**Humanoid waiter robot with two trays**

**Who and why**
- Restaurants are short of staff to carry dishes. Dealers want a friendly, human-looking robot that takes food from kitchen to table.
- Staff load it and choose a table. Guests take their dishes and send it back with a touch.

**Volume and means**
- 300 a year.
- We have a general robot workshop: machining, sheet metal, welding, composites, plastics forming, printing and assembly. Outside suppliers cast, mould, extrude, coat and make electronics.

**Carrying**
- 5 kg on each tray; flat area at least 350 × 270 mm.
- Tray rims 650 to 1,050 mm above the floor; 90 mm of height over the whole flat area.
- Trays lift out for washing.
- Fully loaded, it must not fall or break when a guest presses down with 100 N on a tray's edge.

**Size and mass**
- 1.4 to 1.75 m tall, at most 650 mm wide and 800 mm deep.
- Turns on the spot within a 1.0 m circle.
- 40 kg without payload.

**Driving**
- At least 0.5 m/s on flat floors.
- Climbs and holds on a 1:12 ramp; crosses 5 mm floor strips both ways.
- Follows the installer's 30 mm magnetic floor strip, read from 30 mm above it, and reads floor tags.
- Detects people and furniture in its way.

**Safety and power**
- Stops within 0.3 m on a level floor when the stop button is pressed or power fails.
- Staff can wheel it away while it is stopped or switched off.
- 24 V system, 60 W average, 8 hours on a charge.

**Environment**
- Indoors, 0 to 40 °C, with wet floors and spilt drinks.
- Battery and electronics can be reached without taking the figure apart.

---

**What the trays do to the base**

The trays have to reach guests, so the payload hangs in front of the robot. That governs nearly everything below the waist.

First, do the arms move? The payload with trays and brackets is about 14 kg, 288 mm ahead of the shoulders: 137 N × 0.288 m = 39 N m just to hold still. Two powered shoulders would need reducers and brakes for that, and no requirement asks for a gesture. The figure is rigid, and only the wheels are driven.

I put the tray rims at 740 and 940 mm, the lower one at table height. The trays are 445 × 345 mm formed polypropylene, with about 402 × 302 mm flat. They lie loose on rubber pads between four flared lips and lift out. The lower tray's front edge is 474 mm ahead of the base's middle.

The robot turns about the midpoint of its driven axle. With the axle under the base's middle, the lower tray's corner would sweep 505 mm, a 1,009 mm circle. That misses the limit. I move the axle 55 mm forward. The corner now sweeps √(160.5² + 357.5²) + 62 = 454 mm, a circle of 908 mm. The axle also comes close to the loaded centre of mass, which I estimate at 64 mm ahead of the middle and 486 mm up.

**Six wheels on an imperfect floor**

Two drive wheels and four castors give a wide footing, but six rigid wheels leave the driven pair hanging over any hollow. Springing the castors would cure that and let the trays nod. So the castors are rigid, under a 6 mm steel chassis, and the drive wheels are sprung.

Each wheel sits on a trailing arm, 85 mm behind its pivot, with the spring another 85 mm back. The spring's 44 N acts at twice the wheel's lever and gives 88 N at the tyre. The drive unit's own weight brings it to about 114 N. Driving forward presses the tyre down further, by 62.5/85 of the driving force. The swing of 6° each way moves the wheel 8.9 mm. At the foot of a 1:12 ramp it needs 109/12 × 242/351 = 6.3 mm.

Mass, by group: chassis and castors 13.8 kg, drives 5.8, battery 5, mast and arm frame 5, shells 8.6, head 1.5, tray carrier 4, electronics 1.9. That is 45.6 kg, or 55.6 kg loaded: 545 N.

The front castors touch 164 mm ahead of the middle. The moment that keeps the rear down is 545 × 0.100 − 228 × 0.109 = 29.6 N m. A press on the lower tray's edge, 310 mm further forward, lifts the rear castors at about 95 N. That is below the 100 N I must survive. Castors further forward would need a longer base, so I add two acetal skids. They touch 230 mm ahead, 7 mm off the floor, and catch the robot after 6°. There the weight still has 115 mm of lever against the hand's 320 mm: 545 × 115/320 = 196 N to go over. The skids also guard the front guide sensor.

**Driving and stopping**

The ramp takes 545/12 = 45 N, rolling about 11 N and a start at 0.3 m/s² another 17 N: 73 N. A 30 W motor at 3,000 rpm through a 30:1 planetary gearhead at 80% gives 2.3 N m. Two of them on 125 mm wheels pull 2 × 2.3/0.0625 = 74 N, at up to 0.65 m/s. The gearhead's shaft is rated for 400 N. Even if both drive wheels carried the whole robot, each would see 273 N, so the wheel is keyed straight onto the shaft.

Electrical braking alone would let go on a ramp when power fails. I choose spring-applied brakes: 0.06 N m × 30/0.0625 × 2 = 58 N, more than the ramp's 45 N. From 0.65 m/s that stops the robot in about 0.20 m. Gear friction may raise the braking to 72 N. The trailing arms then lighten the tyres by 53 N, and the moment left on the rear castors is 545 × 0.100 − 175 × 0.109 − 72 × 0.486 = 0.4 N m. The castors' own drag, about 7 N, takes another 3.4 N m, so they may lift and dishes slide, which is to be tested. The front castors, skids, front guide sensor and the fronts of chassis and plinth must go 30 mm forward after all: that adds 0.030 × (545 − 175) = 11 N m, and a press rocks the robot only from (29.6 + 0.030 × 317)/0.280 = 140 N. At the ramp's foot the drive wheels then need 139/12 × 242/381 = 7.4 of their 8.9 mm. A stronger brake is ruled out. A button on the back frees the brakes through its own converter.

**A skeleton inside a figure**

The shell could carry the trays itself, but its back has to come off for service, and an open half shell is a poor beam. I use a steel skeleton: a 40 × 40 × 2 mm mast, and one 20 × 20 × 2 mm tube bent from hand to hand. With payload and 100 N on the tray's edge the mast sees about 95 N m. At its 14 mm bolt holes that is 95,000/2,530 = 38 N/mm². One arm taking all of the press sees 67 N m, or 67,000/550 = 122 N/mm² at the elbow's hole, about half of S235's yield.

The skin then carries only itself, the touchscreen and other light fittings. At 300 a year, injection tools for shells this large are hard to justify, and hand-laid fibreglass occupies a mould for each cure. I choose vacuum-formed ABS, mostly 3 mm, split so that the halves draw off their tools. Routed ABS strips lap the seams, and routed bulkheads and yokes tie the shells to the skeleton. Brackets and decks are laser-cut, and the brackets bent, which needs no forming tools of their own.

**Power, leads and spills**

Eight hours at 60 W is 480 Wh. A 24 V, 20 Ah pack would end the shift empty; 30 Ah holds 720 Wh and keeps a third in reserve. The pack stands low at the rear, opposite the trays.

A laser scanner looks out through a slot in the base. Two magnetic guide sensors and a tag reader hang on aluminium brackets, with their lower faces 30 mm above the floor. Ultrasonic sensors look forward and back. Staff use a touchscreen on the back, guests a panel at either wrist.

The harness climbs the mast and parts at two connectors above the waist. A lead inside each forearm serves a wrist panel and a tray sensor, and the motor leads have a loop for the suspension's travel. A kerb at the waist and a roof over the boards turn drips away.

**Building and opening it**

Castors, skids, floor sensors and drive units go on the chassis first. Then come the middle deck, battery, plinth, and top deck with mast and switchgear. The bonded skirt is lowered over the mast and screwed from below. The boards go in through the rear hatch on one carrier. Arm frame and head follow, then the yokes, chest and forearms. The back is screwed on while the adhesive is soft, so it sets the chest's position. Shelves and trays come last. In service, eight screws open the hatch to battery, boards, fuses and breaker.

**Check against the brief**

- Payload 5 kg a tray, flat area, rim heights, lift-out trays: met.
- Height over the trays: met, about 100 mm at the worst place, under the chest at the upper tray's rear.
- 100 N on a tray's edge, not falling: met by statics, 196 N to fall. From 95 N it rocks onto its skids, and dishes may slide.
- The same, not breaking: mast and arm frame hold, but a press on a front corner may bend the shelves' side strips and the tongues of the lower brackets. To be tested. Both need thicker sheet, sized by a bending sum.
- Size: met, 1,550 high, 564 wide, 724 deep. Turning circle: met, 908 mm.
- Mass 40 kg: missed, at an estimated 45.6 kg before the longer base and thicker sheet. A lighter chassis would let the rear castors lift, so the buyer must decide.
- Speed: met, 0.65 m/s.
- 1:12 ramp: the brakes hold it, and a steady climb takes 45 + 11 = 56 N of the motors' 74 N. With the added mass and softer tyres a start may pass that rating for 0.65/0.3 = 2 s, which is to be tested; grip on wet tile is marginal and to be tested. It needs softer, grooved tyres, lest it slide down.
- 5 mm strips: about 6 mm forward from rest, to be tested; missed in reverse, at about 3 mm. It must turn on the spot and cross them forward.
- Floor strip and tags: reading height met, 30 mm.
- Detecting obstacles: to be tested. There is no bumper and no sensor on the trays' edges, so overhanging table tops are the weak spot. Both shelves need distance sensors that see a table top or a child's head 1 m ahead of the trays, since a gentle stop at 0.3 m/s² takes 0.65²/(2 × 0.3) = 0.70 m.
- Stopping: 0.20 m calculated, to be tested on wet tile, with the brakes' delay and with the rear castors lifting.
- Wheeling away: met only if the pack is in place and the breaker on, so missed when that main switch is off. The release needs a fused feed from ahead of it.
- 24 V, 60 W, 8 hours: the pack's capacity is met, with a third in reserve; the average draw is to be tested.
- 0 to 40 °C: to be tested. Spills: to be tested, since the hatch has open vents. They need a hood, open below; it holds back warm air, so the heat is to be tested with it on.
- Access: met for battery, boards and switchgear, through the hatch. The screens need the back of torso or head taken off.
- 300 a year: met by the processes chosen.

**What is still to do**

1. Bring the model below up to date: it has none of these changes. Castors, tray sensors, shelves, brackets, tyres, vents and the brakes' feed hold up its release.
2. Program the turn at strips, which can follow.
3. Ask the buyer about the mass, and about opening torso or head to reach the screens.

design.py (build123d, millimetres) builds the pieces and their assembly, and ends with product, the parts list, where each made piece names the folder of its shop programs. Its other words: bodies: what moves as one, the first standing still; joins: how the copies of a body hold; joints: a tree, each at 0 in the pose drawn; stops: copies that meet at the end of a range; rolls: how it runs on the floor; springs: their two ends; cables: drawn only; order: each copy with the way it comes from, and how far; show: about six seconds of the product at work; along: threaded on before the wire is fixed; carries: the load of its use; yearly: how many are made in a year; spec: the ratings, loads, sizes and flows of such a product; drives: what moves each axis; tools: tool points with their payload. Part 1 of 3:

FILE: design.py
"""Two-tray humanoid waiter robot: a formed ABS figure on a sprung differential-drive base.

The robot faces -y; its left side is +x.
"""

import math
from bisect import bisect
from functools import cache
from itertools import accumulate

from build123d import *

LEFT, RIGHT = SIDES = (1, -1)
FRONT, BACK = -1, 1
UP, DOWN, FORWARD, REARWARD = (0, 0, 1), (0, 0, -1), (0, -1, 0), (0, 1, 0)
CLEAR = {3: 3.4, 4: 4.5, 5: 5.5, 6: 6.6, 8: 9}  # clearance holes, ISO 273 medium

WALL, DRAFT, TAIL = 3, 3, 12  # a forming tool runs on past the parting by its tail
BULKHEAD, BULKHEAD_LIP, BOND = 8, 2, 0.3
BOND_LINE, OPEN_SEAM = 0.15, 0.4  # between halves that are bonded, and between those that are screwed
STRIP, SEAM_LAPS = 6, {"skirt": 12.5, "torso": 8, "forearm": 4, "head": 8}  # bars behind the seams: thickness, and lap on each half

PLINTH_Z, LEDGE_Z, PLINTH_TOP = 30, 150, 201
PLINTH_WIDTH, PLINTH_DEPTH, PLINTH_TAPER = 564, 498, 5.5
PLINTH_FRONT_R, PLINTH_SIDE_R, PLINTH_CORNER_R, PLINTH_EDGE_R = 850, 1300, 160, 7
SLOT_Y, SLOT_LEAN, SLOT_FOOT_R, SLOT_TOP_R = -108, 30, 55, 12
WELL, WELL_R = ((182, -62), (182, 86), (125, 86), (125, 200)), 12  # half the opening that decks and battery stand in

# Rows of the lofted bodies: height, from x, to x, front, back
SKIRT_Z, WAIST_Z = PLINTH_TOP + BULKHEAD_LIP, 924
SKIRT = ((190, -265, 265, -229, 229, 3.2), (300, -247, 247, -213, 213, 3), (450, -221, 221, -187, 187, 2.8),
         (600, -192, 192, -157, 157, 2.7), (740, -159, 159, -125, 125, 2.6), (840, -126, 126, -101, 101, 2.5),
         (895, -105, 105, -88, 88, 2.5), (940, -99, 99, -84, 84, 2.5))
TORSO = ((928, -66, 66, -5, 5, 2.5), (930, -78, 78, -36, 36, 2.5), (933, -90, 90, -66, 68, 2.5), (942, -99, 99, -78, 82, 2.5),
         (967, -111, 111, -89, 87, 2.5), (1005, -127, 127, -112, 91, 2.5), (1055, -141, 141, -141, 96, 2.6),
         (1095, -149, 149, -149, 98, 2.7), (1135, -156, 156, -133, 97, 2.6), (1175, -164, 164, -97, 88, 2.4),
         (1196, -162, 162, -76, 76, 2.3), (1206, -141, 141, -67, 68, 2.2), (1214, -100, 100, -60, 61, 2.1),
         (1224, -62, 62, -53, 54, 2), (1243, -50, 50, -49, 49, 2), (1280, -48, 48, -48, 48, 2))
ARM = ((842, 172, 184, -6, 6, 2), (845, 159, 197, -20, 20, 2.1), (855, 147, 209, -33, 33, 2.2), (878, 140, 216, -41, 41, 2.3),
       (910, 140, 216, -42, 42, 2.3), (970, 140, 213, -42, 42, 2.2), (1030, 135, 211, -45, 45, 2.2),
       (1090, 120, 213, -52, 52, 2.3), (1140, 110, 216, -57, 57, 2.3), (1170, 112, 211, -52, 52, 2.3),
       (1190, 120, 199, -39, 39, 2.2), (1201, 136, 183, -22, 22, 2), (1205, 153, 167, -7, 7, 2))
FOREARM = ((5, -31, 31, -28, 28, 2.3), (60, -31, 31, -28, 28, 2.3), (110, -31, 31, -27, 27, 2.3), (160, -28, 28, -24, 24, 2.3),
           (205, -25, 25, -21, 21, 2.3), (235, -29, 29, -20, 20, 2.4), (270, -38, 38, -20, 20, 2.6), (305, -40, 40, -19, 19, 2.6),
           (338, -35, 35, -16, 16, 2.5), (356, -22, 22, -11, 11, 2.2), (363, -7, 7, -5, 5, 2))  # along the arm
ARM_X, FOREARM_Z, FOREARM_ROOT, FOREARM_WALL, FOREARM_HOLE = 178, 884, 21, 2.5, 18
ELBOW_CUFF, ELBOW_CUFF_RIM, ELBOW_BLEND = 60, 2, 16  # the upper arm flows into a cuff round the forearm
NECK_TOP, ARMPIT_R = 1270, 5
ARMPIT, ARMPIT_RELIEF = (133, 1012), 17  # the seam's bar stands clear of the armpit, where the sheet forms thicker
WAIST_NOTCH, WAIST_WAY, COLLAR = (96, 131, 8), (78, 31, 4), (90, 55, 16)  # notch in the back, way for the harness, and the kerb round it
ELBOW_Z, ELBOW_POST, ELBOW_SEAT_Y, THIN_NUT = 950, 24, 41.3, 2.7  # each upper arm is screwed to a post, which is set and locked
ELBOW_POST_AF, ELBOW_POST_END, ELBOW_HOLE, ELBOW_SEAT_D = 10, 38.4, 8, 15  # the screw may stand 1.5 off

HEAD_R, HEAD_Z, CHIN_ANGLE, CHIN_Z, EAR_X = 138, 1412, 48, 1274, 124
EAR_HEIGHT, EAR_TIP_R, EAR_SLOPE, EAR_WALL = 38, 55, 46, 2.5
EAR_OPENING = 112  # in the head, under each cap
HEAD_STRIP_END = EAR_OPENING / 2 + 8  # the seam's bars end so far above and below the ears' axis
CHEEK_TOE, CHEEK_TIP, CHEEK_GAP = 40, 110, 0.5  # a cheek strip's inner edge at its foot and its top, and its gap to the shell at the seam
EAR_SLOT, EAR_SLOT_R, EAR_SLOT_ARC = 3, (20, 28, 36), (35, 110)  # sound outlets behind the ear: width, radii, start and sweep
WINDOW_TOP, WINDOW_BOTTOM, WINDOW_HALF, WINDOW_SIDE_R, WINDOW_CORNER_R = 1475, 1334, 104, 240, 20
WINDOW_Z = (WINDOW_TOP + WINDOW_BOTTOM) / 2 - HEAD_Z
VISOR_R, VISOR_WALL, VISOR_LAP, VISOR_BACK = HEAD_R - WALL - 0.2, 2, 6, -44
# Hem of the scarf: angle from +x and distance from the neck's axis
SCARF_HEM = ((0, 63), (30, 61), (60, 61), (90, 62), (120, 63), (150, 66), (180, 70), (200, 73), (222, 80), (245, 99),
             (258, 94), (275, 85), (300, 75), (330, 66))
SCARF_TOP, SCARF_R, CLOTH = 1270, 50, 1.2

# The flat land on the back, for screen and buttons
LAND, LAND_R, LAND_Y, LAND_DEPTH, LAND_SLOPE, LAND_FOOT_R = ((62, 962), (100, 1024), (100, 1172)), 16, 103, 70, 15, 5
SCREEN_Z, SCREEN_BEZEL, SCREEN_BODY, SCREEN_HOLES = 1084, (184, 120, 6), (160, 100, 28), (174, 110)
SCREEN_OPENING = (SCREEN_BODY[0] + 2, SCREEN_BODY[1] + 2, 4)
BUTTON_X, BUTTON_Z, BUTTON_HOLE = 21, 985, 22.3  # IEC 60947-5-1 panel hole
RELEASE_X, RELEASE_Z, RELEASE_HOLE = -70, 1010, 16.2  # the button that frees the brakes, under the thumb of a hand at the waist
HATCH_Y, HATCH_Z, HATCH_LEAN, HATCH_LAND, HATCH_LAND_DEPTH = 203, 382, 10, (300, 310, 31), 50
HATCH_OPENING, HATCH_SIZE, HATCH_SHEET, HATCH_SCREWS = (240, 248, 15), (288, 298, 25), 4, ((266, 140), (130, 278))
GASKET_OPENING, GASKET_WIDTH, GASKET, HATCH_GAP = (242, 254, 16), 6, 3, 2  # the heads of the hatch's nuts set the gap
VENT, VENT_PITCH, VENT_COUNT = (90, 6), 16, 5
CHARGE_X, CHARGE_Z, CHARGE_HOLE = 120, 160, 16  # GX16 socket
SONAR_Z, SONAR_HOLE, SONAR_LENGTH = 600, 18.5, 30  # M18 ultrasonic sensors, under the lower tray and in the back
SONAR_BOSS_Y, SONAR_BOSS_D, SONAR_BOSS_DEPTH, SONAR_BOSS_FOOT = -168, 44, 24, 4  # the front one looks level, so its beam passes under the lower shelf

# ---- Trays and their carrier
TRAY, TRAY_R, TRAY_HEIGHT, TRAY_RIM, TRAY_SLOPE, TRAY_WALL = (445, 345), 62, 20, 9, 28, 2.8
TRAY_PLACES = ((-274, 940), (-302, 740))  # y of the middle and height of the rim
SHEET, PAD = 2, 5  # thin sheet; rubber pads under the trays
SHELF, SHELF_CORNER = (400, 272), 32
LIP_WIDTHS, LIP_INSET, LIP_HEIGHT, LIP_ANGLE = (200, 240), 16, 18, 60  # at the sides and at the ends; their folds lie inside the tray's rim
SHELF_BOLTS, SHELF_WINDOW = (106, -34), (110, 150)
SHELF_PADS = [(x, e * y) for x, y in ((165, 115), (0, 70), (-165, 115)) for e in (FRONT, BACK)]
SHELF_Z = [z - TRAY_HEIGHT - PAD - SHEET for _, z in TRAY_PLACES]
BRACKET_X, BRACKET_FLANGE_X = 229, 162
BRACKET_TOP, BRACKET_WAIST, BRACKET_BOTTOM = (-150, -330), (-172, -278), (-140, -322)
WRIST_Y, WRIST_Z, WRIST_PANEL, WRIST_HOLES, WRIST_CABLE = -224, 838, (86, 86, 20), 60, 16  # 86-type wall plate
WRIST_GLASS, WRIST_BEZEL = (78, 78, 2), 1.5  # the touch glass, and the chamfer of the frame round it
TRAY_SENSOR, TRAY_SENSOR_HOLES, TRAY_SENSOR_EYE = (40, 22, 12), 28, 12
SPACER_D, SENSOR_LEAD, SENSOR_LEAD_HOLE = 14, (215, -150), 8
LEAD_CLIP, LEAD_CLIP_X = (9, 10, 10), (28, 153)  # under the shelves

# ---- Chassis and decks
PLATE, CHASSIS, CHASSIS_Z, CHASSIS_INSET, DECK = 5, 6, 110, 9, 3
CHASSIS_TOP, DECK_Z = CHASSIS_Z + CHASSIS, PLINTH_TOP - WALL - DECK
PILLAR, PILLAR_AF, PILLAR_THREAD = DECK_Z - CHASSIS_TOP, 13, 16
TOP_DECK_Z = DECK_Z + DECK + PILLAR
MIDDLE_DECK = ((246, -62), (246, 70), (204, 170), (96, 170), (96, 98))
TOP_DECK = ((-160, -58), (86, -58), (86, 82), (-160, 82))
INNER_PILLARS = [(s * 70, y) for s in SIDES for y in (-45, 65)]
OUTER_PILLARS, PILOT_HOLE = [(s * 215, 95) for s in SIDES], 12  # their screw heads locate plinth and skirt
SKIRT_BOLTS = [(s * x, y) for s in SIDES for x, y in ((233, -45), (194, 132))]
CABLE_HOLE, CHASSIS_CABLE_HOLES, DECK_CABLE_HOLE = 30, ((0, 24), (0, -100)), (0, -34)
NOSE_LEAD = (-68, -217)  # the front guide sensor's lead runs above the chassis, clear of the castors
CASTOR_WHEEL, CASTOR_TRAIL, CASTOR_HOLES, CASTOR_PLATE = (75, 25), 15, 48, (64, 4)  # they are as high as the chassis
# The front pair stands as far under the trays as it can swivel, and the rear pair wide
CASTORS = [(s * x, y) for x, y in ((124, -179), (150, 172)) for s in SIDES]
# Two skids guard the guide sensor, and catch the robot if it trips; their soles clear the foot of a 1:12 ramp
SKID, SKID_X, SKID_LEG, SKID_TOE, SKID_SOLE, SKID_R = 15, 55, (-209, -130), (-235, 26), (-195, 7), 5
SKID_BOLT_Y, SKID_THREAD = (-197, -145), 16
DOWEL_D, DOWEL = 5, 10  # ISO 8752 spring pins, which clock the pivot forks and the shoulder plate
BATTERY, BATTERY_Y, BATTERY_TRAY_BOLT, BATTERY_PAD = (180, 90, 170), 150, (104, 134), 3
STRAP_BOLT, STRAP_WIDTH = 110, 30
LIDAR_Y, LIDAR_D, LIDAR_HEIGHT, LIDAR_POST, LIDAR_HOLES, LIDAR_HOLE = -187, 76, 41, 20, 40, 79
LIDAR_SINK = (4, 7)  # hole and countersink for ISO 10642 M3: the hangers lie over these screws
HANGER_WIDTH, HANGER_FOOT, HANGER_HOLES, SENSOR_Z = 90, 28, 60, 50
HANGERS = ((-213, 0), (76, 180), (-155, 180))  # y of the web and turn: two guide sensors, clear of the motors' fields, and the tag reader
GUIDE_SENSOR, TAG_READER = (160, 22, 40), (80, 40, 40)
RAIL_AT, RAIL_LENGTH, RAIL_HOLES, RAIL = (-127, 12), 140, 120, (35, 7.5)  # EN 60715 top-hat rail
SWITCHGEAR = {"Converter": (-28, 35, 55), "Relay": (2, 22.5, 62), "Terminal block": (21, 14, 42),
              "Breaker": (38, 18, 68), "Fuse holder": (57, 18, 58), "Logic fuse": (71, 8, 50)}  # y, width, height
END_BRACKET = (44, 6, 35)  # one at each end of the row
END_BRACKET_Y = [SWITCHGEAR[name][0] + e * (SWITCHGEAR[name][1] + END_BRACKET[1]) / 2 for name, e in (("Converter", FRONT), ("Logic fuse", BACK))]

# ---- Boards, upright on the back of the mast, where they face the hatch
CARRIER_HALF, CARRIER_Z, CARRIER_ROOF, CARRIER_SCREWS = 78, (306, 498), 46, (20, 168)
DRIVER_BOARD, DRIVER_X, DRIVER_Z, MAIN_BOARD, MAIN_Z = (70, 56), 38, 352, (92, 126), 430
BOARD, BOARD_CORNER, BOARD_MARGIN, STANDOFF = 1.6, 2, 4.5, 10
BRIDGE_X, THERMAL_PAD = -2, 24  # the H-bridge sheds its heat through a pad into the carrier
# Middles of the plugs on the boards
DRIVER_PLUGS = {"supply": (21, 19), "motor": (-7, 19), "control": (-7, -20)}
MAIN_PLUGS = {"supply": (-38, -44), "relay": (-38, -31), "stop": (-38, -18), "screen": (-38, -1), "face": (-38, 17), "left arm": (-38, 35),
              "charger": (-38, 48), "pack": (-19, -57), "right arm": (38, -39), "right driver": (38, -17), "left driver": (38, 4), "lidar": (38, 23),
              "front guide": (-21, 55), "rear guide": (-1, 55), "tag": (19, 55),
              "front sonar": (-21, 44), "rear sonar": (-4, 44), "left brake": (12, 44), "right brake": (24, 44)}

# ---- Drive units, with x measured from the middle of the robot
# The axle lies near the loaded robot's centre of mass, with 114 N on each tyre. The wheels trail their pivots: driving presses them down,
# and braking lightens them, so that the rear castors stay down under the brakes' 72 N. With 10 kg on the trays it takes a 6 mm strip from rest
TRACK, WHEEL_D, WHEEL_WIDTH, RIM_D, RIM_WALL, WEB, BOSS_D = 400, 125, 32, 100, 5, 10, 30
AXLE_Y, AXLE_Z, WHEEL_X, WHEEL_WINDOW = -55, WHEEL_D / 2, (TRACK - WHEEL_WIDTH) / 2, (122, 110, 8)
MOTOR_X, MOTOR_FLANGE, MOTOR_PCD, MOTOR_PILOT, SHAFT_D, SHAFT_THREAD = 176, 60, 70, 36, 12, 12
KEY, KEY_LENGTH, KEY_SEAT, KEY_TOP = 4, 20, 2.5, 7.8  # DIN 6885 A 4 x 4
ARM_SHEET, ARM_WIDTH, ARM_HALF, ARM_NOSE, ARM_EYE, FORK_EYE = 4, 50, 34, 23, 24, 16
ARM_FOLD_R = 2 * ARM_SHEET  # inside the swing arm's folds: S355 may crack in tighter ones
LEVER, PIVOT_D, PIVOT_PLAY, BUSH_D, CLIP_GROOVE, SWING = 85, 10, 1.5, 12, (8, 1.05), 6  # the axle lies midway between pivot and spring
PIVOT_X, PIVOT_Y, PIVOT_BOLTS, FORK_LENGTH = MOTOR_X + ARM_WIDTH / 2, AXLE_Y - LEVER, 24, 44
FORK_WIDTH, FORK_DOWELS = ARM_WIDTH + 2 * (PIVOT_PLAY + ARM_SHEET), [(e * 14, e * 13) for e in (FRONT, BACK)]
SPRING_X, SPRING_Y, SPRING_Z, SEAT_WIDTH, SEAT_HOLE = PIVOT_X, AXLE_Y + LEVER, AXLE_Z + ARM_SHEET, 34, 12
SPRING_D, SPRING_WIRE, SPRING_COILS, SPRING_FREE, SPRING_FITTED = 20, 1.8, 9, 66, CHASSIS_Z - SPRING_Z
SEAT_TRAVEL, SEAT_SHIFT = 2 * LEVER * math.sin(math.radians(SWING)), 0.7  # the seat's hole moves forward as the arm swings

# ---- Mast, arm frame and head bracket
MAST, TUBE_WALL, MAST_Y, MAST_TOP = 40, 2, 35, 1198
CLAMP, CLAMP_HEIGHTS = (15, 38, 12), (500, 680, 860)  # cable clamps on both sides of the mast
CONNECTOR, CONNECTOR_Z = (16, 28, 26), 946  # above them the harness parts at the waist
RELEASE_SUPPLY, RELEASE_SUPPLY_TOP = (16, 28, 46), 370  # the brake release's own converter, on the mast's right side
MAST_Z, FOOT, FOOT_BOLTS = TOP_DECK_Z + 2 * PLATE, (108, 92), (80, 68)
ARM_TUBE, ARM_BEND, SHOULDER_Z, ARM_REACH = 20, 50, 1135, 325
SHOULDER_BOLTS, SHOULDER_WING, SLEEVE_D, YOKE_SLEEVE = (1092, 1184), (90, 26), 14, (6, 10)
SHOULDER_PLATE, SHOULDER_DOWELS = 64, [(-12, 1072), (12, 1171)]
NECK_Z, NECK_FLANGE_D, NECK_BOLTS, NECK_CABLE = CHIN_Z - BULKHEAD_LIP, 82, 48, (-8, 22)
YOKE, YOKE_LEG, YOKE_X, YOKE_BOND, YOKE_HOLE = 16, 16, 48, 0.2, 12
YOKES = {"waist": (BUTTON_Z, MAST_Y - MAST / 2), "chest": (1158, ARM_TUBE / 2)}  # height, and y of the seat
HEAD_BRACKET_Y, HEAD_BRACKET_FOOT, HEAD_BOLTS, WING_X, WING = -36, 76, 58, 108, (70, 78)
DISPLAY, DISPLAY_Z, DISPLAY_PLUG_Z, VESA = (165, 100, 30), 1408, 1384, 75
HEAD_POST_Y, HEAD_POST, HEAD_POST_AF, HEAD_POST_THREAD = HEAD_BRACKET_Y + SHEET, 168.8, 10, 13
SCREW_SEAT_D, HEAD_SEAT_Y = 11, HEAD_R - 0.5
SPEAKER_D, SPEAKER_HOLE, SPEAKER_EARS = 50, 42, 60
INSERT_D, INSERT, INSERT_HEAD, RIVNUT_D, RIVNUT_FLANGE = 6, 8, 1, 7, 1
CLINCH_HOLE, TAP_DRILL = {3: 4.2, 5: 6.4}, {5: 4.2, 6: 5}

ON_Z = (Align.CENTER, Align.CENTER, Align.MIN)
UNDER_Z = (Align.CENTER, Align.CENTER, Align.MAX)


# ======== Helpers

def grid(dx, dy, x=0, y=0):
    """The four corners of a hole pattern about (x, y)."""
    return [(x + i * dx / 2, y + j * dy / 2) for i in (1, -1) for j in (1, -1)]


def mirrored(points):
    """A closed outline from its +x half."""
    return [*points, *((-x, y) for x, y in reversed(points))]


def facing(point, way, x_dir=None):
    """The place of a part whose own +z points along way."""
    return Plane(origin=point, z_dir=way, x_dir=x_dir).location


def across(y):
    """A sketch plane at y, with world x and z as its axes; it extrudes forward."""
    return Plane.XZ.offset(-y)


def hit(body, start, way):
    """The plane that touches a body where a ray first meets it."""
    point, normal = min(body.find_intersection_points(Axis(start, way)), key=lambda found: (found[0] - Vector(start)).length)
    return Plane(origin=point, z_dir=normal)


def outline(points, radius=0):
    """A polygon with rounded corners."""
    face = Face(Wire.make_polygon(points))
    return face.fillet_2d(radius, face.vertices()) if radius else face


def folded(points, t, r=None):
    """The section of a sheet bent along its middle line, with an inside radius of r, or of one thickness."""
    points, r = [Vector(p) for p in points], r or t
    lefts = [Vector(0, 0, t / 2).cross((b - a).normalized()) for a, b in zip(points, points[1:])]
    shifts = [lefts[0], *((a + b) / (1 + 4 * a.dot(b) / t ** 2) for a, b in zip(lefts, lefts[1:])), lefts[-1]]
    face = outline([p + s for p, s in zip(points, shifts)] + [p - s for p, s in zip(points, shifts)][::-1])
    for p, s, a, b in zip(points[1:], shifts[1:], lefts, lefts[1:]):
        inward = s * math.copysign(1, a.cross(b).Z)
        for corner, radius in ((p + inward, r), (p - inward, r + t)):
            face = face.fillet_2d(radius, [face.vertices().sort_by_distance(corner)[0]])
    return face


def turned(profile):
    """A solid of revolution about z from its (radius, z) corners."""
    with BuildPart() as part:
        with BuildSketch(Plane.XZ):
            add(outline(profile))
        revolve(axis=Axis.Z)
    return part.part


def ring(bore, outside, height):
    return turned([(bore / 2, 0), (outside / 2, 0), (outside / 2, height), (bore / 2, height)])


def even(rows, count):
    """Rows at even steps, on curves that pass through the given ones and never overshoot them."""
    steps = [math.hypot(b[0] - a[0], max(abs(v - u) for u, v in zip(a[1:5], b[1:5]))) for a, b in zip(rows, rows[1:])]
    rates = [[(v - u) / h for u, v in zip(a, b)] for a, b, h in zip(rows, rows[1:], steps)]
    slopes = [rates[0], *([2 * p * q / (p + q) if p * q > 0 else 0 for p, q in zip(a, b)] for a, b in zip(rates, rates[1:])), rates[-1]]
    out = []
    for i in range(count):
        s, k = i * sum(steps) / (count - 1), 0
        while k < len(steps) - 1 and s > steps[k]:
            s, k = s - steps[k], k + 1
        t, h = s / steps[k], steps[k]
        out.append([(1 + 2 * t) * (1 - t) ** 2 * a + t * (1 - t) ** 2 * h * p + t * t * (3 - 2 * t) * b + t * t * (t - 1) * h * q
                    for a, b, p, q in zip(rows[k], rows[k + 1], slopes[k], slopes[k + 1])])
    return out


def arch(row, side, spans=24):
    """Points at even steps round the front or back half of a row's section, leaning in from the parting by the draft."""
    z, x0, x1, front, back, n = row
    half, depth = (x1 - x0) / 2, front if side == FRONT else back
    lean, fine = math.tan(math.radians(DRAFT)) * abs(depth), []
    for k in range(401):
        c, rise = math.cos(k * math.pi / 400), math.sin(k * math.pi / 400) ** (2 / n) if 0 < k < 400 else 0
        fine.append(Vector(x0 + half + (half - lean * rise) * math.copysign(abs(c) ** (2 / n), c), depth * rise, z))
    run = [0, *accumulate((b - a).length for a, b in zip(fine, fine[1:]))]
    spots = [(bisect(run, s := run[-1] * k / spans) - 1, s) for k in range(1, spans)]
    return [fine[0], *(fine[i] + (fine[i + 1] - fine[i]) * ((s - run[i]) / (run[i + 1] - run[i])) for i, s in spots), fine[-1]]


@cache
def half_body(rows, side, inset, count, tail):
    """The front or back half of a lofted body, inset under its skin and run on past the parting y = 0 by tail."""
    net, lean, sections = [arch(row, side) for row in even(rows, count)], math.tan(math.radians(DRAFT)), []
    for i, points in enumerate(net):
        ways = [Vector(-lean, side, 0), *(b - a for a, b in zip(points, points[2:])), Vector(-lean, -side, 0)]
        ways = [way.normalized() for way in ways]
        rises = [b - a for a, b in zip(net[max(i - 1, 0)], net[min(i + 1, count - 1)])]
        moved = [p - way.cross(rise).normalized() * inset * side for p, way, rise in zip(points, ways, rises)]
        if i in (0, count - 1):
            moved = [Vector(p.X, p.Y, sum(q.Z for q in moved) / len(moved)) for p in moved]
        step = (points[1] - points[0]).length
        curve = Edge.make_spline(moved, [ways[0] * step, ways[-1] * step], parameters=list(range(len(moved))), scale=False)
        feet = [moved[k] + ways[k] * ((-side * tail - moved[k].Y) / ways[k].Y) for k in (-1, 0)]
        sections.append(Wire([curve, Edge.make_line(moved[-1], feet[0]), Edge.make_line(*feet), Edge.make_line(feet[1], moved[0])]))
    return Solid.make_loft(sections)


def trim_box(side, z0, z1, half_width=400, seam=BOND_LINE / 2):
    """What a half shell keeps: its own side of the parting, between two heights, less its share of the seam all round."""
    return Solid.make_box(2 * (half_width - seam), 400, z1 - z0 - 2 * seam, Plane((seam - half_width, min(side, 0) * 400 + side * seam, z0 + seam)))


def seam_strip(room, lap, region):
    """A bar behind a seam, which laps both halves. It follows the room inside a back half, as far as a region of the parting goes."""
    section = (room & (across(lap) * outline(region))).face()
    rim = Wire(section.edges().filter_by(GeomType.LINE, reverse=True))
    count = round(rim.length / 4)
    spots = [(rim @ (k / count), (rim % (k / count)).cross(Vector(REARWARD))) for k in range(count + 1)]
    middle, normal = spots[count // 2]
    inward = 1 if section.is_inside(middle + normal) else -1
    outer, inner = ([p + normal * inward * depth for p, normal in spots] for depth in (BOND_LINE, BOND_LINE + STRIP))
    with BuildPart() as part:
        with BuildSketch(across(lap)):
            with BuildLine():
                for side in (outer, inner):
                    Spline([(p.X, p.Z) for p in side])
                for end in (0, -1):
                    Line([(side[end].X, side[end].Z) for side in (outer, inner)])
            make_face()
        extrude(amount=2 * lap)
    return part.part


def band(left, right, bottom, top):
    return [(left, bottom), (right, bottom), (right, top), (left, top)]


# ======== Skin

def plinth_outline(z, inset=0):
    """The plinth's plan at a height: four long arcs and four corner arcs."""
    inset += (z - PLINTH_Z) * math.tan(math.radians(PLINTH_TAPER))
    with BuildSketch() as plan:
        Rectangle(2 * PLINTH_WIDTH, 2 * PLINTH_DEPTH)
        for s in SIDES:
            with Locations(Location((0, s * (PLINTH_FRONT_R - PLINTH_DEPTH / 2)), s * 90)):
                Circle(PLINTH_FRONT_R - inset, mode=Mode.INTERSECT)
            with Locations(Location((s * (PLINTH_SIDE_R - PLINTH_WIDTH / 2), 0), 90 - s * 90)):
                Circle(PLINTH_SIDE_R - inset, mode=Mode.INTERSECT)
        fillet(plan.vertices(), PLINTH_CORNER_R - inset)
    return plan.sketch


@cache
def plinth_body(inset):
    """The plinth as a solid: a low ledge in front, where the scanner looks out, and a seat for the skirt behind."""
    bottom, lean = PLINTH_Z - TAIL - inset, math.radians(SLOT_LEAN)
    foot = SLOT_Y + inset * math.tan(math.pi / 4 - lean / 2)
    brow = foot + (PLINTH_TOP - LEDGE_Z) * math.tan(lean)
    with BuildPart() as part:
        with BuildSketch(Plane.XY.offset(bottom)):
            add(plinth_outline(bottom, inset / math.cos(math.radians(PLINTH_TAPER))))
        extrude(amount=PLINTH_TOP, taper=PLINTH_TAPER)
        with BuildSketch(Plane.YZ) as step:
            add(outline([(-PLINTH_DEPTH, 0), (PLINTH_DEPTH, 0), (PLINTH_DEPTH, PLINTH_TOP - inset), (brow, PLINTH_TOP - inset),
                         (foot, LEDGE_Z - inset), (-PLINTH_DEPTH, LEDGE_Z - inset)]))
            fillet(step.vertices().sort_by_distance((foot, LEDGE_Z))[0], SLOT_FOOT_R + inset)
            fillet(step.vertices().sort_by_distance((brow, PLINTH_TOP))[0], SLOT_TOP_R - inset)
        extrude(amount=PLINTH_WIDTH, both=True, mode=Mode.INTERSECT)
        fillet(part.edges().filter_by(lambda e: e.center().Z > LEDGE_Z - 2 * WALL and abs(e.tangent_at().X) < 0.999), PLINTH_EDGE_R - inset)
    return part.part


@cache
def charge_seat():
    return hit(plinth_body(0), (CHARGE_X, PLINTH_DEPTH, CHARGE_Z), FORWARD)


def make_plinth():
    with BuildPart() as part:
        add(plinth_body(0))
        add(plinth_body(WALL), mode=Mode.SUBTRACT)
        split(bisect_by=Plane.XY.offset(PLINTH_Z))
        with BuildSketch(Plane.XY.offset(PLINTH_TOP + 1)):
            add(outline(mirrored(WELL), WELL_R))
            with Locations(SKIRT_BOLTS):
                Circle(CLEAR[6] / 2)
            with Locations(OUTER_PILLARS):
                Circle(PILOT_HOLE / 2)
            with Locations((0, LIDAR_Y)):
                Circle(LIDAR_HOLE / 2)
        extrude(amount=LEDGE_Z - PLINTH_TOP - 2 * WALL, mode=Mode.SUBTRACT)
        with Locations(charge_seat()):
            Cylinder(CHARGE_HOLE / 2, 4 * WALL, mode=Mode.SUBTRACT)
    return part.part


def skirt_body(side, inset):
    return half_body(SKIRT, side, inset, 20, TAIL + inset)


def skirt_section(z, inset):
    """The skirt's whole plan at a height, laid on z = 0."""
    slice_ = skirt_body(BACK, inset) & Face.make_rect(PLINTH_WIDTH, PLINTH_DEPTH, Plane((0, PLINTH_DEPTH / 2, z)))
    curve = slice_.edges().sort_by(SortBy.LENGTH)[-1]
    points = [(p.X, p.Y) for p in curve.positions([k / 24 for k in range(25)])]
    return Face(Wire([Edge.make_spline(points), Edge.make_spline([(x, -y) for x, y in points[::-1]])]))


def land(plane, shape, depth, inset):
    """A raised flat with sloping flanks, inset under its skin."""
    spread = depth * math.tan(math.radians(LAND_SLOPE)) - inset * math.tan(math.radians(45 - LAND_SLOPE / 2))
    with BuildPart() as part:
        with BuildSketch(plane.offset(-inset - depth)):
            add(shape)
            offset(amount=spread)
        extrude(amount=depth, taper=LAND_SLOPE)
        fillet(part.edges().group_by(Axis(plane.origin, plane.z_dir))[-1], 6 - inset)
    return part.part


HATCH = Plane((0, HATCH_Y, HATCH_Z), x_dir=(-1, 0, 0), z_dir=Vector(REARWARD).rotate(Axis.X, HATCH_LEAN))
HATCH_BOLTS = [p for pattern in HATCH_SCREWS for p in grid(*pattern)]
HATCH_SEATS = [HATCH.shift_origin(HATCH.from_local_coords(p)) for p in HATCH_BOLTS]
SONAR_BOSS = Plane((0, SONAR_BOSS_Y, SONAR_Z), x_dir=UP, z_dir=FORWARD)


def skirt_front_body(inset):
    body, boss = skirt_body(FRONT, inset), land(SONAR_BOSS, Face(Wire.make_circle(SONAR_BOSS_D / 2)), SONAR_BOSS_DEPTH, inset)
    whole = body.fuse(boss)
    return whole.fillet(SONAR_BOSS_FOOT + inset, new_edges(body, boss, combined=whole))


def skirt_back_body(inset):
    with BuildSketch() as flat:
        RectangleRounded(*HATCH_LAND)
    return skirt_body(BACK, inset).fuse(land(HATCH, flat.face(), HATCH_LAND_DEPTH, inset))


@cache
def sonar_seat(side):
    return SONAR_BOSS if side == FRONT else hit(skirt_body(BACK, 0), (0, PLINTH_DEPTH, SONAR_Z), FORWARD)


def make_skirt_front():
    with BuildPart() as part:
        add(skirt_front_body(0))
        add(trim_box(FRONT, SKIRT_Z, WAIST_Z), mode=Mode.INTERSECT)
        add(skirt_front_body(WALL), mode=Mode.SUBTRACT)
        with Locations(sonar_seat(FRONT)):
            Hole(SONAR_HOLE / 2, 2 * WALL)
    return part.part


def make_skirt_back():
    """With the land and the opening for the hatch"""
    with BuildPart() as part:
        add(skirt_back_body(0))
        add(trim_box(BACK, SKIRT_Z, WAIST_Z), mode=Mode.INTERSECT)
        add(skirt_back_body(WALL), mode=Mode.SUBTRACT)
        with BuildSketch(across(PLINTH_DEPTH)):
            with Locations((0, HATCH_Z)):
                RectangleRounded(*HATCH_OPENING)
        extrude(amount=PLINTH_DEPTH, mode=Mode.SUBTRACT)
        with Locations(*HATCH_SEATS):
            Hole(RIVNUT_D / 2, WALL)
        with Locations(sonar_seat(BACK)):
            Hole(SONAR_HOLE / 2, 2 * WALL)
    return part.part


def make_skirt_strip():
    """Bonded to both halves, from bulkhead to bulkhead"""
    return seam_strip(skirt_body(BACK, WALL), SEAM_LAPS["skirt"], band(0, PLINTH_WIDTH, SKIRT_Z + BULKHEAD + 2, WAIST_Z - BULKHEAD - 2))


def make_hatch():
    """The door to battery, boards, fuse and breaker"""
    with BuildPart() as part:
        with BuildSketch():
            RectangleRounded(*HATCH_SIZE)
            with GridLocations(0, VENT_PITCH, 1, VENT_COUNT):
                SlotOverall(*VENT, mode=Mode.SUBTRACT)
            with Locations(HATCH_BOLTS):
                Circle(CLEAR[6] / 2, mode=Mode.SUBTRACT)
        extrude(amount=HATCH_SHEET)
    return part.part


def make_hatch_gasket():
    """Soft closed-cell foam, stuck on the hatch inside its screws and squeezed by a third: it keeps spills off the battery"""
    width, height, r = GASKET_OPENING
    with BuildPart() as part:
        with BuildSketch():
            RectangleRounded(width + 2 * GASKET_WIDTH, height + 2 * GASKET_WIDTH, r + GASKET_WIDTH)
            RectangleRounded(width, height, r, mode=Mode.SUBTRACT)
        extrude(amount=GASKET)
    return part.part


def make_skirt_floor():
    """The skirt's lower bulkhead; its front is the roof of the scanner slot."""
    with BuildPart() as part:
        with BuildSketch():
            add(skirt_section(SKIRT_Z, 0))
        extrude(amount=BULKHEAD_LIP)
        with BuildSketch():
            add(skirt_section(PLINTH_TOP + BULKHEAD, WALL + BOND))
        extrude(amount=BULKHEAD)
        with BuildSketch():
            add(outline(mirrored(WELL), WELL_R))
            with Locations(SKIRT_BOLTS):
                Circle(INSERT_D / 2)
            with Locations(OUTER_PILLARS):
                Circle(PILOT_HOLE / 2)
        extrude(amount=BULKHEAD, mode=Mode.SUBTRACT)
    return part.part


def mast_way():
    """The opening for the mast, and on both its sides for the harness with its connectors."""
    with BuildSketch() as way:
        with Locations((0, MAST_Y)):
            RectangleRounded(MAST + 3, MAST + 3, 4)
            RectangleRounded(*WAIST_WAY)
    return way.sketch


def make_waist_plate():
    """The skirt's upper bulkhead, made plug up; it steadies the skirt on the mast."""
    with BuildPart() as part:
        with BuildSketch():
            add(skirt_section(WAIST_Z, 0))
        extrude(amount=BULKHEAD_LIP)
        with BuildSketch():
            add(skirt_section(WAIST_Z, WALL + BOND))
        extrude(amount=BULKHEAD)
        extrude(mast_way(), BULKHEAD, mode=Mode.SUBTRACT)
    return part.part


def make_waist_collar():
    """A kerb on the waist plate: what is spilt there runs off outside the skirt"""
    with BuildPart() as part:
        with BuildSketch():
            with Locations((0, MAST_Y)):
                RectangleRounded(*COLLAR[:2], 10)
            add(mast_way(), mode=Mode.SUBTRACT)
        extrude(amount=COLLAR[2])
    return part.part


def forearm_root(grow):
    """The forearm's section at its root, grown all round."""
    _, x0, x1, front, back, n = FOREARM[0]
    return [arch((0, x0 - grow, x1 + grow, front - grow, back + grow, n), side) for side in (FRONT, BACK)]


def elbow_cuff(inset):
    """A drafted stub on the upper arm; the forearm's socket is cut through it."""
    sections = []
    for y in (-WALL, inset - ELBOW_CUFF):
        lower, upper = forearm_root(ELBOW_CUFF_RIM - inset + (ELBOW_CUFF + y) * math.tan(math.radians(DRAFT / 2)))
        sections.append(across(y) * Pos(ARM_X, FOREARM_Z) * Wire([Edge.make_spline(lower[::2] + upper[-3:0:-2], periodic=True)]))
    return Solid.make_loft(sections)


@cache
def torso_body(side, inset):
    """Half the trunk with both upper arms, which flow out of the shoulders."""
    arm = half_body(ARM, side, inset, 48, TAIL + inset + 1)
    if side == FRONT:
        cuff = elbow_cuff(inset)
        whole = arm.fuse(cuff)
        arm = whole.fillet(ELBOW_BLEND + inset, new_edges(arm, cuff, combined=whole))
    body = half_body(TORSO, side, inset, 56, TAIL + inset).fuse(arm).fuse(arm.mirror(Plane.YZ))
    body = body.split(Plane((0, -side * (TAIL / 2 + inset / WALL), 0), z_dir=(0, side, 0)))
    body = body.fillet(ARMPIT_R + inset, [body.edges().sort_by_distance((s * ARM_X, side * 100, SHOULDER_Z))[0] for s in SIDES])
    if side == BACK:
        flat = land(Plane((0, LAND_Y, 0), x_dir=(-1, 0, 0), z_dir=REARWARD), outline(mirrored(LAND), LAND_R), LAND_DEPTH, inset)
        whole = body.fuse(flat)
        body = whole.fillet(LAND_FOOT_R + inset, new_edges(body, flat, combined=whole))
    return body


def torso_shell(side):
    with BuildPart() as part:
        add(torso_body(side, 0))
        add(trim_box(side, 0, NECK_TOP, seam=OPEN_SEAM / 2), mode=Mode.INTERSECT)
        add(torso_body(side, WALL), mode=Mode.SUBTRACT)
    return part.part


def elbow_socket():
    """The forearm's section at its root, with room for the adhesive."""
    return Face(Wire([Edge.make_spline(half) for half in forearm_root(BOND / 2)]))


def make_torso_front():
    with BuildPart() as part:
        add(torso_shell(FRONT))
        with BuildSketch(across(-TAIL / 2)):
            with Locations([(s * ARM_X, FOREARM_Z) for s in SIDES]):
                add(elbow_socket())
        extrude(amount=ELBOW_CUFF, mode=Mode.SUBTRACT)
    return part.part


def make_torso_back():
    """With the land for screen and buttons, and a notch for mast and harness"""
    with BuildPart() as part:
        add(torso_shell(BACK))
        with BuildSketch(across(LAND_Y + 1)):
            with Locations((0, SCREEN_Z)):
                RectangleRounded(*SCREEN_OPENING)
            with Locations(grid(*SCREEN_HOLES, y=SCREEN_Z)):
                Circle(CLEAR[3] / 2)
            with Locations([(s * BUTTON_X, BUTTON_Z) for s in SIDES]):
                Circle(BUTTON_HOLE / 2)
            with Locations((RELEASE_X, RELEASE_Z)):
                Circle(RELEASE_HOLE / 2)
            with Locations([(s * YOKE_X, z) for z, _ in YOKES.values() for s in SIDES]):
                Circle(CLEAR[6] / 2)
        extrude(amount=10, mode=Mode.SUBTRACT)
        with BuildSketch(Plane.XY.offset(WAIST_Z)):
            RectangleRounded(*WAIST_NOTCH)
        extrude(amount=20, mode=Mode.SUBTRACT)
        with Locations([facing((s * ARM_X, ELBOW_SEAT_Y + 1, ELBOW_Z), REARWARD) for s in SIDES]):
            CounterBoreHole(ELBOW_HOLE / 2, ELBOW_SEAT_D / 2, 1, 2 * WALL)
    return part.part


def make_torso_strip():
    """From the neck round shoulder, arm and armpit to the waist: bonded in the chest, it is the tongue that the back slides over"""
    neck, waist, gap = NECK_TOP - 15, CONNECTOR_Z, 125
    with BuildPart() as part:
        add(seam_strip(torso_body(BACK, WALL), SEAM_LAPS["torso"], [(0, neck), (0, waist), (gap, waist), (gap, 0), (2 * ARM_X, 0), (2 * ARM_X, neck)]))
        with BuildSketch(Plane.XZ):
            with Locations(ARMPIT):
                Circle(ARMPIT_RELIEF / 2)
        extrude(amount=SEAM_LAPS["torso"], both=True, mode=Mode.SUBTRACT)
    return part.part


def forearm_body(inset):
    return half_body(FOREARM, BACK, inset, 44, TAIL + inset)


def carrier_bolts(level):
    """Where a shelf is screwed down, along y."""
    return [TRAY_PLACES[level][0] + y for y in SHELF_BOLTS]


def make_forearm_half():
    """Upper or lower half of a forearm and hand: the holes pass the shelf's spacers above and the leads below."""
    with BuildPart() as part:
        add(forearm_body(0))
        add(trim_box(BACK, FOREARM_ROOT, 2 * ARM_REACH), mode=Mode.INTERSECT)
        add(forearm_body(FOREARM_WALL), mode=Mode.SUBTRACT)
        with BuildSketch(across(ARM_TUBE * 2)):
            with Locations([(0, -y) for y in carrier_bolts(0)]):
                Circle(FOREARM_HOLE / 2)
        extrude(amount=ARM_TUBE * 2, mode=Mode.SUBTRACT)
    return part.part


def make_forearm_strip():
    """Bonded to both halves, all round arm and hand"""
    return seam_strip(forearm_body(FOREARM_WALL), SEAM_LAPS["forearm"], band(-ARM_X, ARM_X, FOREARM_ROOT + 30, 2 * ARM_REACH))


def head_profile(inset):
    """A sphere that runs into a cone under the cheeks."""
    r, a = HEAD_R - inset, math.radians(CHIN_ANGLE)
    cheek, low = (r * math.cos(a), -r * math.sin(a)), CHIN_Z - HEAD_Z - TAIL
    with BuildSketch(Plane.XZ) as profile:
        with BuildLine():
            ThreePointArc((0, r), (r, 0), cheek)
            Polyline(cheek, (cheek[0] + (low - cheek[1]) * math.tan(a), low), (0, low), (0, r))
        make_face()
    return profile.sketch


def head_tool(side):
    """The inside of a head half, run on past the parting."""
    with BuildPart() as part:
        revolve(head_profile(WALL), Axis.Z, side * 180)
        extrude(part.faces().filter_by(Plane.XZ), TAIL, taper=-2 * DRAFT)
    return part.part


def head_half(side, seam):
    with BuildPart() as part:
        revolve(head_profile(0), Axis.Z, side * 180)
        add(trim_box(side, CHIN_Z - HEAD_Z, 2 * HEAD_R, EAR_X, seam / 2), mode=Mode.INTERSECT)
        revolve(head_profile(WALL), Axis.Z, mode=Mode.SUBTRACT)
        with BuildSketch(Plane.YZ):
            Circle(EAR_OPENING / 2)
        extrude(amount=HEAD_R, both=True, mode=Mode.SUBTRACT)
    return part.part


def window_outline():
    """The visor's window seen from the front, about the head's centre."""
    with BuildSketch() as window:
        with Locations((0, WINDOW_Z)):
            Rectangle(4 * WINDOW_HALF, WINDOW_TOP - WINDOW_BOTTOM)
        for s in SIDES:
            with Locations(Location((s * (WINDOW_SIDE_R - WINDOW_HALF), 0), 90 - s * 90)):
                Circle(WINDOW_SIDE_R, mode=Mode.INTERSECT)
        fillet(window.vertices(), WINDOW_CORNER_R)
    return window.sketch


def make_head_front():
    with BuildPart() as part:
        add(head_half(FRONT, BOND_LINE))
        with BuildSketch(Plane.XZ):
            add(window_outline())
        extrude(amount=2 * HEAD_R, mode=Mode.SUBTRACT)
    return part.part


def make_head_back():
    """Slides in between the ears and is held by one screw, so that display and speakers can be changed"""
    with BuildPart() as part:
        add(head_half(BACK, OPEN_SEAM))
        with Locations(facing((0, HEAD_R, 0), REARWARD)):
            CounterBoreHole(CLEAR[5] / 2, SCREW_SEAT_D / 2, HEAD_R - HEAD_SEAT_Y, 2 * WALL)
    return part.part


def make_head_strip():
    """Bonded under the crown from ear to ear, as a tongue for the back of the head"""
    return seam_strip(head_tool(BACK), SEAM_LAPS["head"], band(-HEAD_R, HEAD_R, HEAD_STRIP_END, HEAD_R))


def make_cheek_strip():
    """A knee, bonded in the cheek and on the neck disc, so that the chin's bond isn't peeled; it is the lower tongue for the back of the head"""
    floor, top = HEAD_FLOOR + BOND_LINE - HEAD_Z, -HEAD_STRIP_END
    with BuildPart() as part:
        with BuildSketch(Plane.XZ):
            add(outline([(CHEEK_TOE, floor + STRIP), (CHEEK_TOE, floor), (HEAD_R, floor), (HEAD_R, top), (CHEEK_TIP, top)]))
        extrude(amount=SEAM_LAPS["head"], both=True)
        extrude(head_profile(WALL + CHEEK_GAP), SEAM_LAPS["head"], both=True, mode=Mode.INTERSECT)
    return part.part


def make_visor():
    """Bonded behind the window, which it laps all round."""
    with BuildPart() as part:
        with BuildSketch(across(VISOR_BACK)):
            with Locations((0, WINDOW_Z)):
                Rectangle(2 * (WINDOW_HALF + VISOR_LAP), WINDOW_TOP - WINDOW_BOTTOM + 2 * VISOR_LAP)
        extrude(amount=HEAD_R)
        Sphere(VISOR_R, mode=Mode.INTERSECT)
        Sphere(VISOR_R - VISOR_WALL, mode=Mode.SUBTRACT)
    return part.part


def ear_body(inset):
    r, a, centre = EAR_TIP_R - inset, math.radians(EAR_SLOPE), EAR_HEIGHT - EAR_TIP_R
    flank = (r * math.sin(a), centre + r * math.cos(a))
    with BuildPart() as part:
        with BuildSketch(Plane.XZ):
            with BuildLine():
                RadiusArc((0, centre + r), flank, r)
                Polyline(flank, (flank[0] + (flank[1] + TAIL) / math.tan(a), -TAIL), (0, -TAIL), (0, centre + r))
            make_face()
        revolve(axis=Axis.Z)
    return part.part


def make_ear_cap():
    with BuildPart() as part:
        add(ear_body(0))
        split(bisect_by=Plane.XY.offset(BOND_LINE / 2))
        add(ear_body(EAR_WALL), mode=Mode.SUBTRACT)
        with BuildSketch():
            for r in EAR_SLOT_R:
                with BuildLine(mode=Mode.PRIVATE) as middle:
                    CenterArc((0, 0), r, *EAR_SLOT_ARC)
                SlotArc(middle.edge(), EAR_SLOT)
        extrude(amount=EAR_HEIGHT, mode=Mode.SUBTRACT)
    return part.part


def chin_radius(inset):
    a = math.radians(CHIN_ANGLE)
    return (HEAD_R - inset) / math.cos(a) - (HEAD_Z - CHIN_Z) * math.tan(a)


def make_neck_disc():
    """The head's floor"""
    with BuildPart() as part:
        Cylinder(chin_radius(0), BULKHEAD_LIP, align=ON_Z)
        Cylinder(chin_radius(WALL + BOND), BULKHEAD, align=ON_Z)
        with Locations(grid(NECK_BOLTS, NECK_BOLTS) + [(s * HEAD_BOLTS / 2, 0) for s in SIDES]):
            Hole(INSERT_D / 2)
        with Locations((0, NECK_CABLE[0])):
            Hole(NECK_CABLE[1] / 2)
    return part.part


def make_scarf():
    """A neckerchief folded to a triangle, wound round the neck and knotted behind."""
    hem = []
    for angle, r in SCARF_HEM:
        way = Vector(1, 0, 0).rotate(Axis.Z, angle)
        trunk = half_body(TORSO, BACK if way.Y > 0 else FRONT, 0, 56, TAIL)
        hem.append((way, r, hit(trunk, way * r + Vector(0, 0, CHIN_Z), DOWN).origin.Z + 0.4))

    def round_neck(share, fold, lift):
        points = [way * (SCARF_R + (r - SCARF_R) * share ** 1.25 + fold + lift) + Vector(0, 0, SCARF_TOP + (z - SCARF_TOP) * share + lift * share) for way, r, z in hem]
        return Wire([Edge.make_spline(points, periodic=True, parameters=[angle for angle, _ in SCARF_HEM] + [360])])

    folds = list(enumerate((0, 2.5, 0, 3.5, 0.5, 4, 1, 3, 0)))
    inner, outer = ([round_neck(k / 8, fold, lift) for k, fold in folds] for lift in (0, CLOTH))
    faces = [Shell.make_loft(wires).face() for wires in (inner, outer, [inner[0], outer[0]], [inner[-1], outer[-1]])]
    with BuildPart() as part:
        add(Solid(Shell(faces)))
        with Locations((0, SCARF_R + 11, SCARF_TOP - 14)):  # knot and ends
            Sphere(12)
            for s in SIDES:
                with Locations(Rotation(0, s * 125, 0) * Rotation(-30, 0, 0)):
                    Cone(8, 2, 44, align=ON_Z)
    return part.part


def tray_room(grow):
    """The room in and over a tray, grown by a wall."""
    a, top = math.radians(TRAY_SLOPE), TRAY_HEIGHT - grow
    inset = TRAY_RIM - grow * math.tan(math.pi / 4 - a / 2)
    with BuildPart() as part:
        with BuildSketch(Plane.XY.offset(top)):
            RectangleRounded(TRAY[0] - 2 * inset, TRAY[1] - 2 * inset, TRAY_R - inset)
        extrude(amount=TRAY_WALL - TRAY_HEIGHT, taper=TRAY_SLOPE)
        with Locations((0, 0, top)):
            Box(TRAY[0] + 4 * TAIL, TRAY[1] + 4 * TAIL, TAIL + 2 * grow, align=ON_Z)
        fillet(part.edges().group_by(Axis.Z)[0], 5 + grow)
        fillet(part.faces().filter_by(Plane.XY).sort_by(Axis.Z)[1].inner_wires()[0].edges(), 4.5 - grow)
    return part.part


def make_tray():
    with BuildPart() as part:
        with BuildSketch():
            RectangleRounded(*TRAY, TRAY_R)
        extrude(amount=TRAY_HEIGHT)
        add(tray_room(TRAY_WALL), mode=Mode.INTERSECT)
        add(tray_room(0), mode=Mode.SUBTRACT)
    return part.part


# ======== Chassis and decks

def hanger_place(y, turn):
    return Location((0, y, CHASSIS_Z), turn)


def board_holes(size):
    return grid(size[0] - 2 * BOARD_MARGIN, size[1] - 2 * BOARD_MARGIN)


CASTOR_BOLTS = [p for x, y in CASTORS for p in grid(CASTOR_HOLES, CASTOR_HOLES, x, y)]
FORK_BOLTS = [(s * PIVOT_X, PIVOT_Y + e * PIVOT_BOLTS / 2) for s in SIDES for e in (FRONT, BACK)]
CHASSIS_DOWELS = [(s * PIVOT_X + x, PIVOT_Y + y) for s in SIDES for x, y in FORK_DOWELS]
SKID_BOLTS = [(s * SKID_X, y) for s in SIDES for y in SKID_BOLT_Y]
SPRING_BOLTS = [(s * SPRING_X, SPRING_Y) for s in SIDES]
HANGER_BOLT_Y = HANGER_FOOT - 10
HANGER_BOLTS = [tuple((hanger_place(*h) * Pos(s * HANGER_HOLES / 2, HANGER_BOLT_Y)).position)[:2] for h in HANGERS for s in SIDES]
TRAY_BOLTS = [(s * BATTERY_TRAY_BOLT[0], BATTERY_TRAY_BOLT[1]) for s in SIDES]
STRAP_BOLTS = [(s * STRAP_BOLT, BATTERY_Y) for s in SIDES]
LIDAR_BOLTS = grid(LIDAR_HOLES, LIDAR_HOLES, y=LIDAR_Y)
RAIL_BOLTS = [(RAIL_AT[0], RAIL_AT[1] + e * RAIL_HOLES / 2) for e in (FRONT, BACK)]
MAST_BOLTS = grid(*FOOT_BOLTS, y=MAST_Y)
CHASSIS_THREADS = {5: HANGER_BOLTS + TRAY_BOLTS, 6: CASTOR_BOLTS + FORK_BOLTS, 8: SPRING_BOLTS}


def holes(patterns):
    """The circles of hole patterns, given as diameter: places."""
    return [Pos(x, y) * Face(Wire.make_circle(d / 2)) for d, places in patterns.items() for x, y in places]

def make_chassis():
    with BuildPart() as part:
        with BuildSketch():
            add(plinth_outline(CHASSIS_TOP, CHASSIS_INSET))
            with Locations([(s * (WHEEL_X + WHEEL_WIDTH + 5 - WHEEL_WINDOW[0] / 2), AXLE_Y) for s in SIDES]):
                RectangleRounded(*WHEEL_WINDOW, mode=Mode.SUBTRACT)  # for the wheel; gearhead and arm rise into it as the buffer gives
            add(holes(CHASSIS_THREADS), mode=Mode.SUBTRACT)
            add(holes({CLEAR[6]: INNER_PILLARS + OUTER_PILLARS + SKID_BOLTS, DOWEL_D: CHASSIS_DOWELS, CABLE_HOLE: CHASSIS_CABLE_HOLES}), mode=Mode.SUBTRACT)
            add(holes({SENSOR_LEAD_HOLE: [NOSE_LEAD]}), mode=Mode.SUBTRACT)
            add(holes({12: SKIRT_BOLTS}), mode=Mode.SUBTRACT)  # for the driver, on its way to the skirt's screws
        extrude(amount=CHASSIS)
        with Locations([facing((x, y, 0), DOWN) for x, y in LIDAR_BOLTS]):
            CounterSinkHole(LIDAR_SINK[0] / 2, LIDAR_SINK[1] / 2, CHASSIS, 90)
    return part.part


def make_skid():
    """Lying flat: a leg under the chassis, whose toe reaches under the guide sensor and stays behind the plinth's rim."""
    (shin, calf), (tip, instep), (heel, sole) = SKID_LEG, SKID_TOE, SKID_SOLE
    with BuildPart() as part:
        with BuildSketch() as side:
            add(outline([(shin, CHASSIS_Z), (shin, instep), (tip, instep), (tip, sole), (heel, sole), (calf, CHASSIS_Z - 25), (calf, CHASSIS_Z)]))
            fillet(side.vertices().filter_by(lambda v: v.Y < CHASSIS_Z), SKID_R)
        extrude(amount=SKID)
        with Locations([facing((y, CHASSIS_Z, SKID / 2), REARWARD) for y in SKID_BOLT_Y]):
            Hole(3, SKID_THREAD)
            Hole(TAP_DRILL[6] / 2, SKID_THREAD + 3)
    return part.part


def make_middle_deck():
    with BuildPart() as part:
        with BuildSketch():
            add(outline(mirrored(MIDDLE_DECK), 8))
            add(holes({CLEAR[6]: INNER_PILLARS + OUTER_PILLARS + SKIRT_BOLTS, CLINCH_HOLE[5]: STRAP_BOLTS,
                       CABLE_HOLE: [DECK_CABLE_HOLE]}), mode=Mode.SUBTRACT)
        extrude(amount=DECK)
    return part.part


def make_top_deck():
    with BuildPart() as part:
        with BuildSketch():
            add(outline(TOP_DECK, 6))
            add(holes({CLEAR[6]: INNER_PILLARS, CLEAR[8]: MAST_BOLTS, 5: RAIL_BOLTS, CABLE_HOLE: [DECK_CABLE_HOLE]}), mode=Mode.SUBTRACT)
        extrude(amount=PLATE)
    return part.part


def hex_post(af, length, size, depth):
    """Hexagon bar, tapped at both ends."""
    with BuildPart() as part:
        with BuildSketch():
            RegularPolygon(af / 2, 6, major_radius=False)
        extrude(amount=length)
        with Locations(facing((0, 0, 0), DOWN), facing((0, 0, length), UP)):
            Hole(size / 2, depth)
            Hole(TAP_DRILL[size] / 2, depth + 3)
    return part.part


def make_pillar():
    return hex_post(PILLAR_AF, PILLAR, 6, PILLAR_THREAD)


def make_battery_tray():
    half, lip = BATTERY[1] / 2 + 1.5 * SHEET, 24
    with BuildPart() as part:
        with BuildSketch(Plane.YZ):
            add(folded([(-half, lip), (-half, SHEET / 2), (half, SHEET / 2), (half, lip)], SHEET))
        extrude(amount=BATTERY_TRAY_BOLT[0] + 10, both=True)
        with Locations([(x, y - BATTERY_Y, SHEET) for x, y in TRAY_BOLTS]):
            Hole(CLEAR[5] / 2, SHEET)
    return part.part


BATTERY_Z = CHASSIS_TOP + SHEET
STRAP_HEIGHT = BATTERY_Z + BATTERY[2] + BATTERY_PAD - DECK_Z - DECK


def make_battery_strap():
    half = (BATTERY[0] + SHEET) / 2 + 0.4
    side = [(half, STRAP_HEIGHT + SHEET / 2), (half, SHEET / 2), (STRAP_BOLT + 10, SHEET / 2)]
    with BuildPart() as part:
        with BuildSketch(Plane.XZ):
            add(folded([(-x, z) for x, z in side[::-1]] + side, SHEET))
        extrude(amount=STRAP_WIDTH / 2, both=True)
        with Locations([(x, 0, SHEET) for x, _ in STRAP_BOLTS]):
            Hole(CLEAR[6] / 2, SHEET)
    return part.part


def make_battery_pad():
    """Foam, which the strap squeezes by a quarter."""
    with BuildPart() as part:
        with BuildSketch():
            RectangleRounded(BATTERY[0] - 20, STRAP_WIDTH - 4, 3)
        extrude(amount=BATTERY_PAD + 1)
    return part.part


def make_sensor_hanger():
    """Aluminium, so that it doesn't disturb the floor strip's field; the slots set the sensor's height."""
    with BuildPart() as part:
        with BuildSketch(Plane.YZ):
            add(folded([(HANGER_FOOT, -SHEET / 2), (SHEET / 2, -SHEET / 2), (SHEET / 2, SENSOR_Z - 15 - CHASSIS_Z)], SHEET))
        extrude(amount=HANGER_WIDTH / 2, both=True)
        with Locations([(s * HANGER_HOLES / 2, HANGER_BOLT_Y) for s in SIDES]):
            Hole(CLEAR[5] / 2, SHEET)
        with BuildSketch(across(SHEET)):
            with Locations([(s * HANGER_HOLES / 2, SENSOR_Z - CHASSIS_Z) for s in SIDES]):
                SlotOverall(16, CLEAR[5], rotation=90)
        extrude(amount=SHEET, mode=Mode.SUBTRACT)
    return part.part


CARRIER_Y = MAST_Y + MAST / 2 + RIVNUT_FLANGE
CARRIER_BOLTS = grid(*CARRIER_SCREWS, y=sum(CARRIER_Z) / 2 - 3)
MAIN = facing((0, CARRIER_Y + STANDOFF, MAIN_Z), REARWARD, UP)
DRIVERS = [facing((s * DRIVER_X, CARRIER_Y + STANDOFF, DRIVER_Z), REARWARD, (1, 0, 0)) for s in SIDES]
BOARD_SEATS = [place * Pos(x, y) for place, size in (*((place, DRIVER_BOARD) for place in DRIVERS), (MAIN, MAIN_BOARD)) for x, y in board_holes(size)]
STANDOFF_HOLES = [(seat.position.X, seat.position.Z) for seat in BOARD_SEATS]


def make_board_carrier():
    """It goes in through the hatch with all three boards on it; its roof keeps drips off them."""
    t, (bottom, top) = DECK, CARRIER_Z
    with BuildPart() as part:
        with BuildSketch(Plane.YZ):
            add(folded([(CARRIER_Y + t / 2, bottom), (CARRIER_Y + t / 2, top - t / 2), (CARRIER_Y + CARRIER_ROOF, top - t / 2)], t))
        extrude(amount=CARRIER_HALF, both=True)
        with BuildSketch(across(CARRIER_Y + t)):
            add(holes({CLEAR[6]: CARRIER_BOLTS, CLINCH_HOLE[3]: STANDOFF_HOLES}))
        extrude(amount=t, mode=Mode.SUBTRACT)
    return part.part


def bare_board(size):
    with BuildPart() as part:
        with BuildSketch():
            RectangleRounded(*size, BOARD_CORNER)
            add(holes({3.2: board_holes(size)}), mode=Mode.SUBTRACT)
        extrude(amount=BOARD)
    return part.part


def make_main_board():
    return bare_board(MAIN_BOARD)


def make_driver_board():
    return bare_board(DRIVER_BOARD)


# ======== Drive units

MOTOR_BOLTS = grid(*[MOTOR_PCD / math.sqrt(2)] * 2)


def make_left_swing_arm():
    """About the wheel's axis at the gearmotor's face: a cheek, folded round the pivot in front, with a seat for the spring behind."""
    t, r, nose = ARM_SHEET, ARM_FOLD_R, -LEVER - ARM_NOSE
    heel, tail = LEVER - SEAT_WIDTH / 2, LEVER + SEAT_WIDTH / 2
    eye = [(-ARM_HALF, ARM_HALF), (ARM_EYE - LEVER, ARM_EYE), (-LEVER, ARM_EYE)]
    with BuildPart() as part:
        with BuildSketch(Plane.YZ) as cheek:
            add(outline([(tail, -r), (heel, -r), (heel, -r - t), (heel - 2 * t, -r - t), (ARM_HALF, ARM_HALF), *eye,
                         *((y, -z) for y, z in eye[::-1]), (heel, -ARM_HALF), (tail, -ARM_EYE + t)]))
            fillet(cheek.vertices().filter_by(lambda v: v.X > -LEVER and v.Y != -r), 3)
            add(holes({MOTOR_PILOT + 0.3: [(0, 0)], CLEAR[5]: MOTOR_BOLTS}), mode=Mode.SUBTRACT)
        extrude(amount=t)
        with BuildSketch():
            add(folded([(t / 2, -LEVER), (t / 2, nose + t / 2), (ARM_WIDTH - t / 2, nose + t / 2), (ARM_WIDTH - t / 2, FORK_EYE - 2 - LEVER)], t, r))
        extrude(amount=ARM_EYE, both=True)
        with BuildSketch(across(tail)):
            add(folded([(t / 2, -r - t), (t / 2, t / 2), (SPRING_X - MOTOR_X + SEAT_WIDTH / 2, t / 2)], t, r))
        extrude(amount=SEAT_WIDTH)
        with Locations((SPRING_X - MOTOR_X, LEVER + SEAT_SHIFT, t)):
            Hole(SEAT_HOLE / 2, t)
        with Locations(facing((ARM_WIDTH, -LEVER, 0), (1, 0, 0))):
            Hole(BUSH_D / 2, ARM_WIDTH)
    return part.part
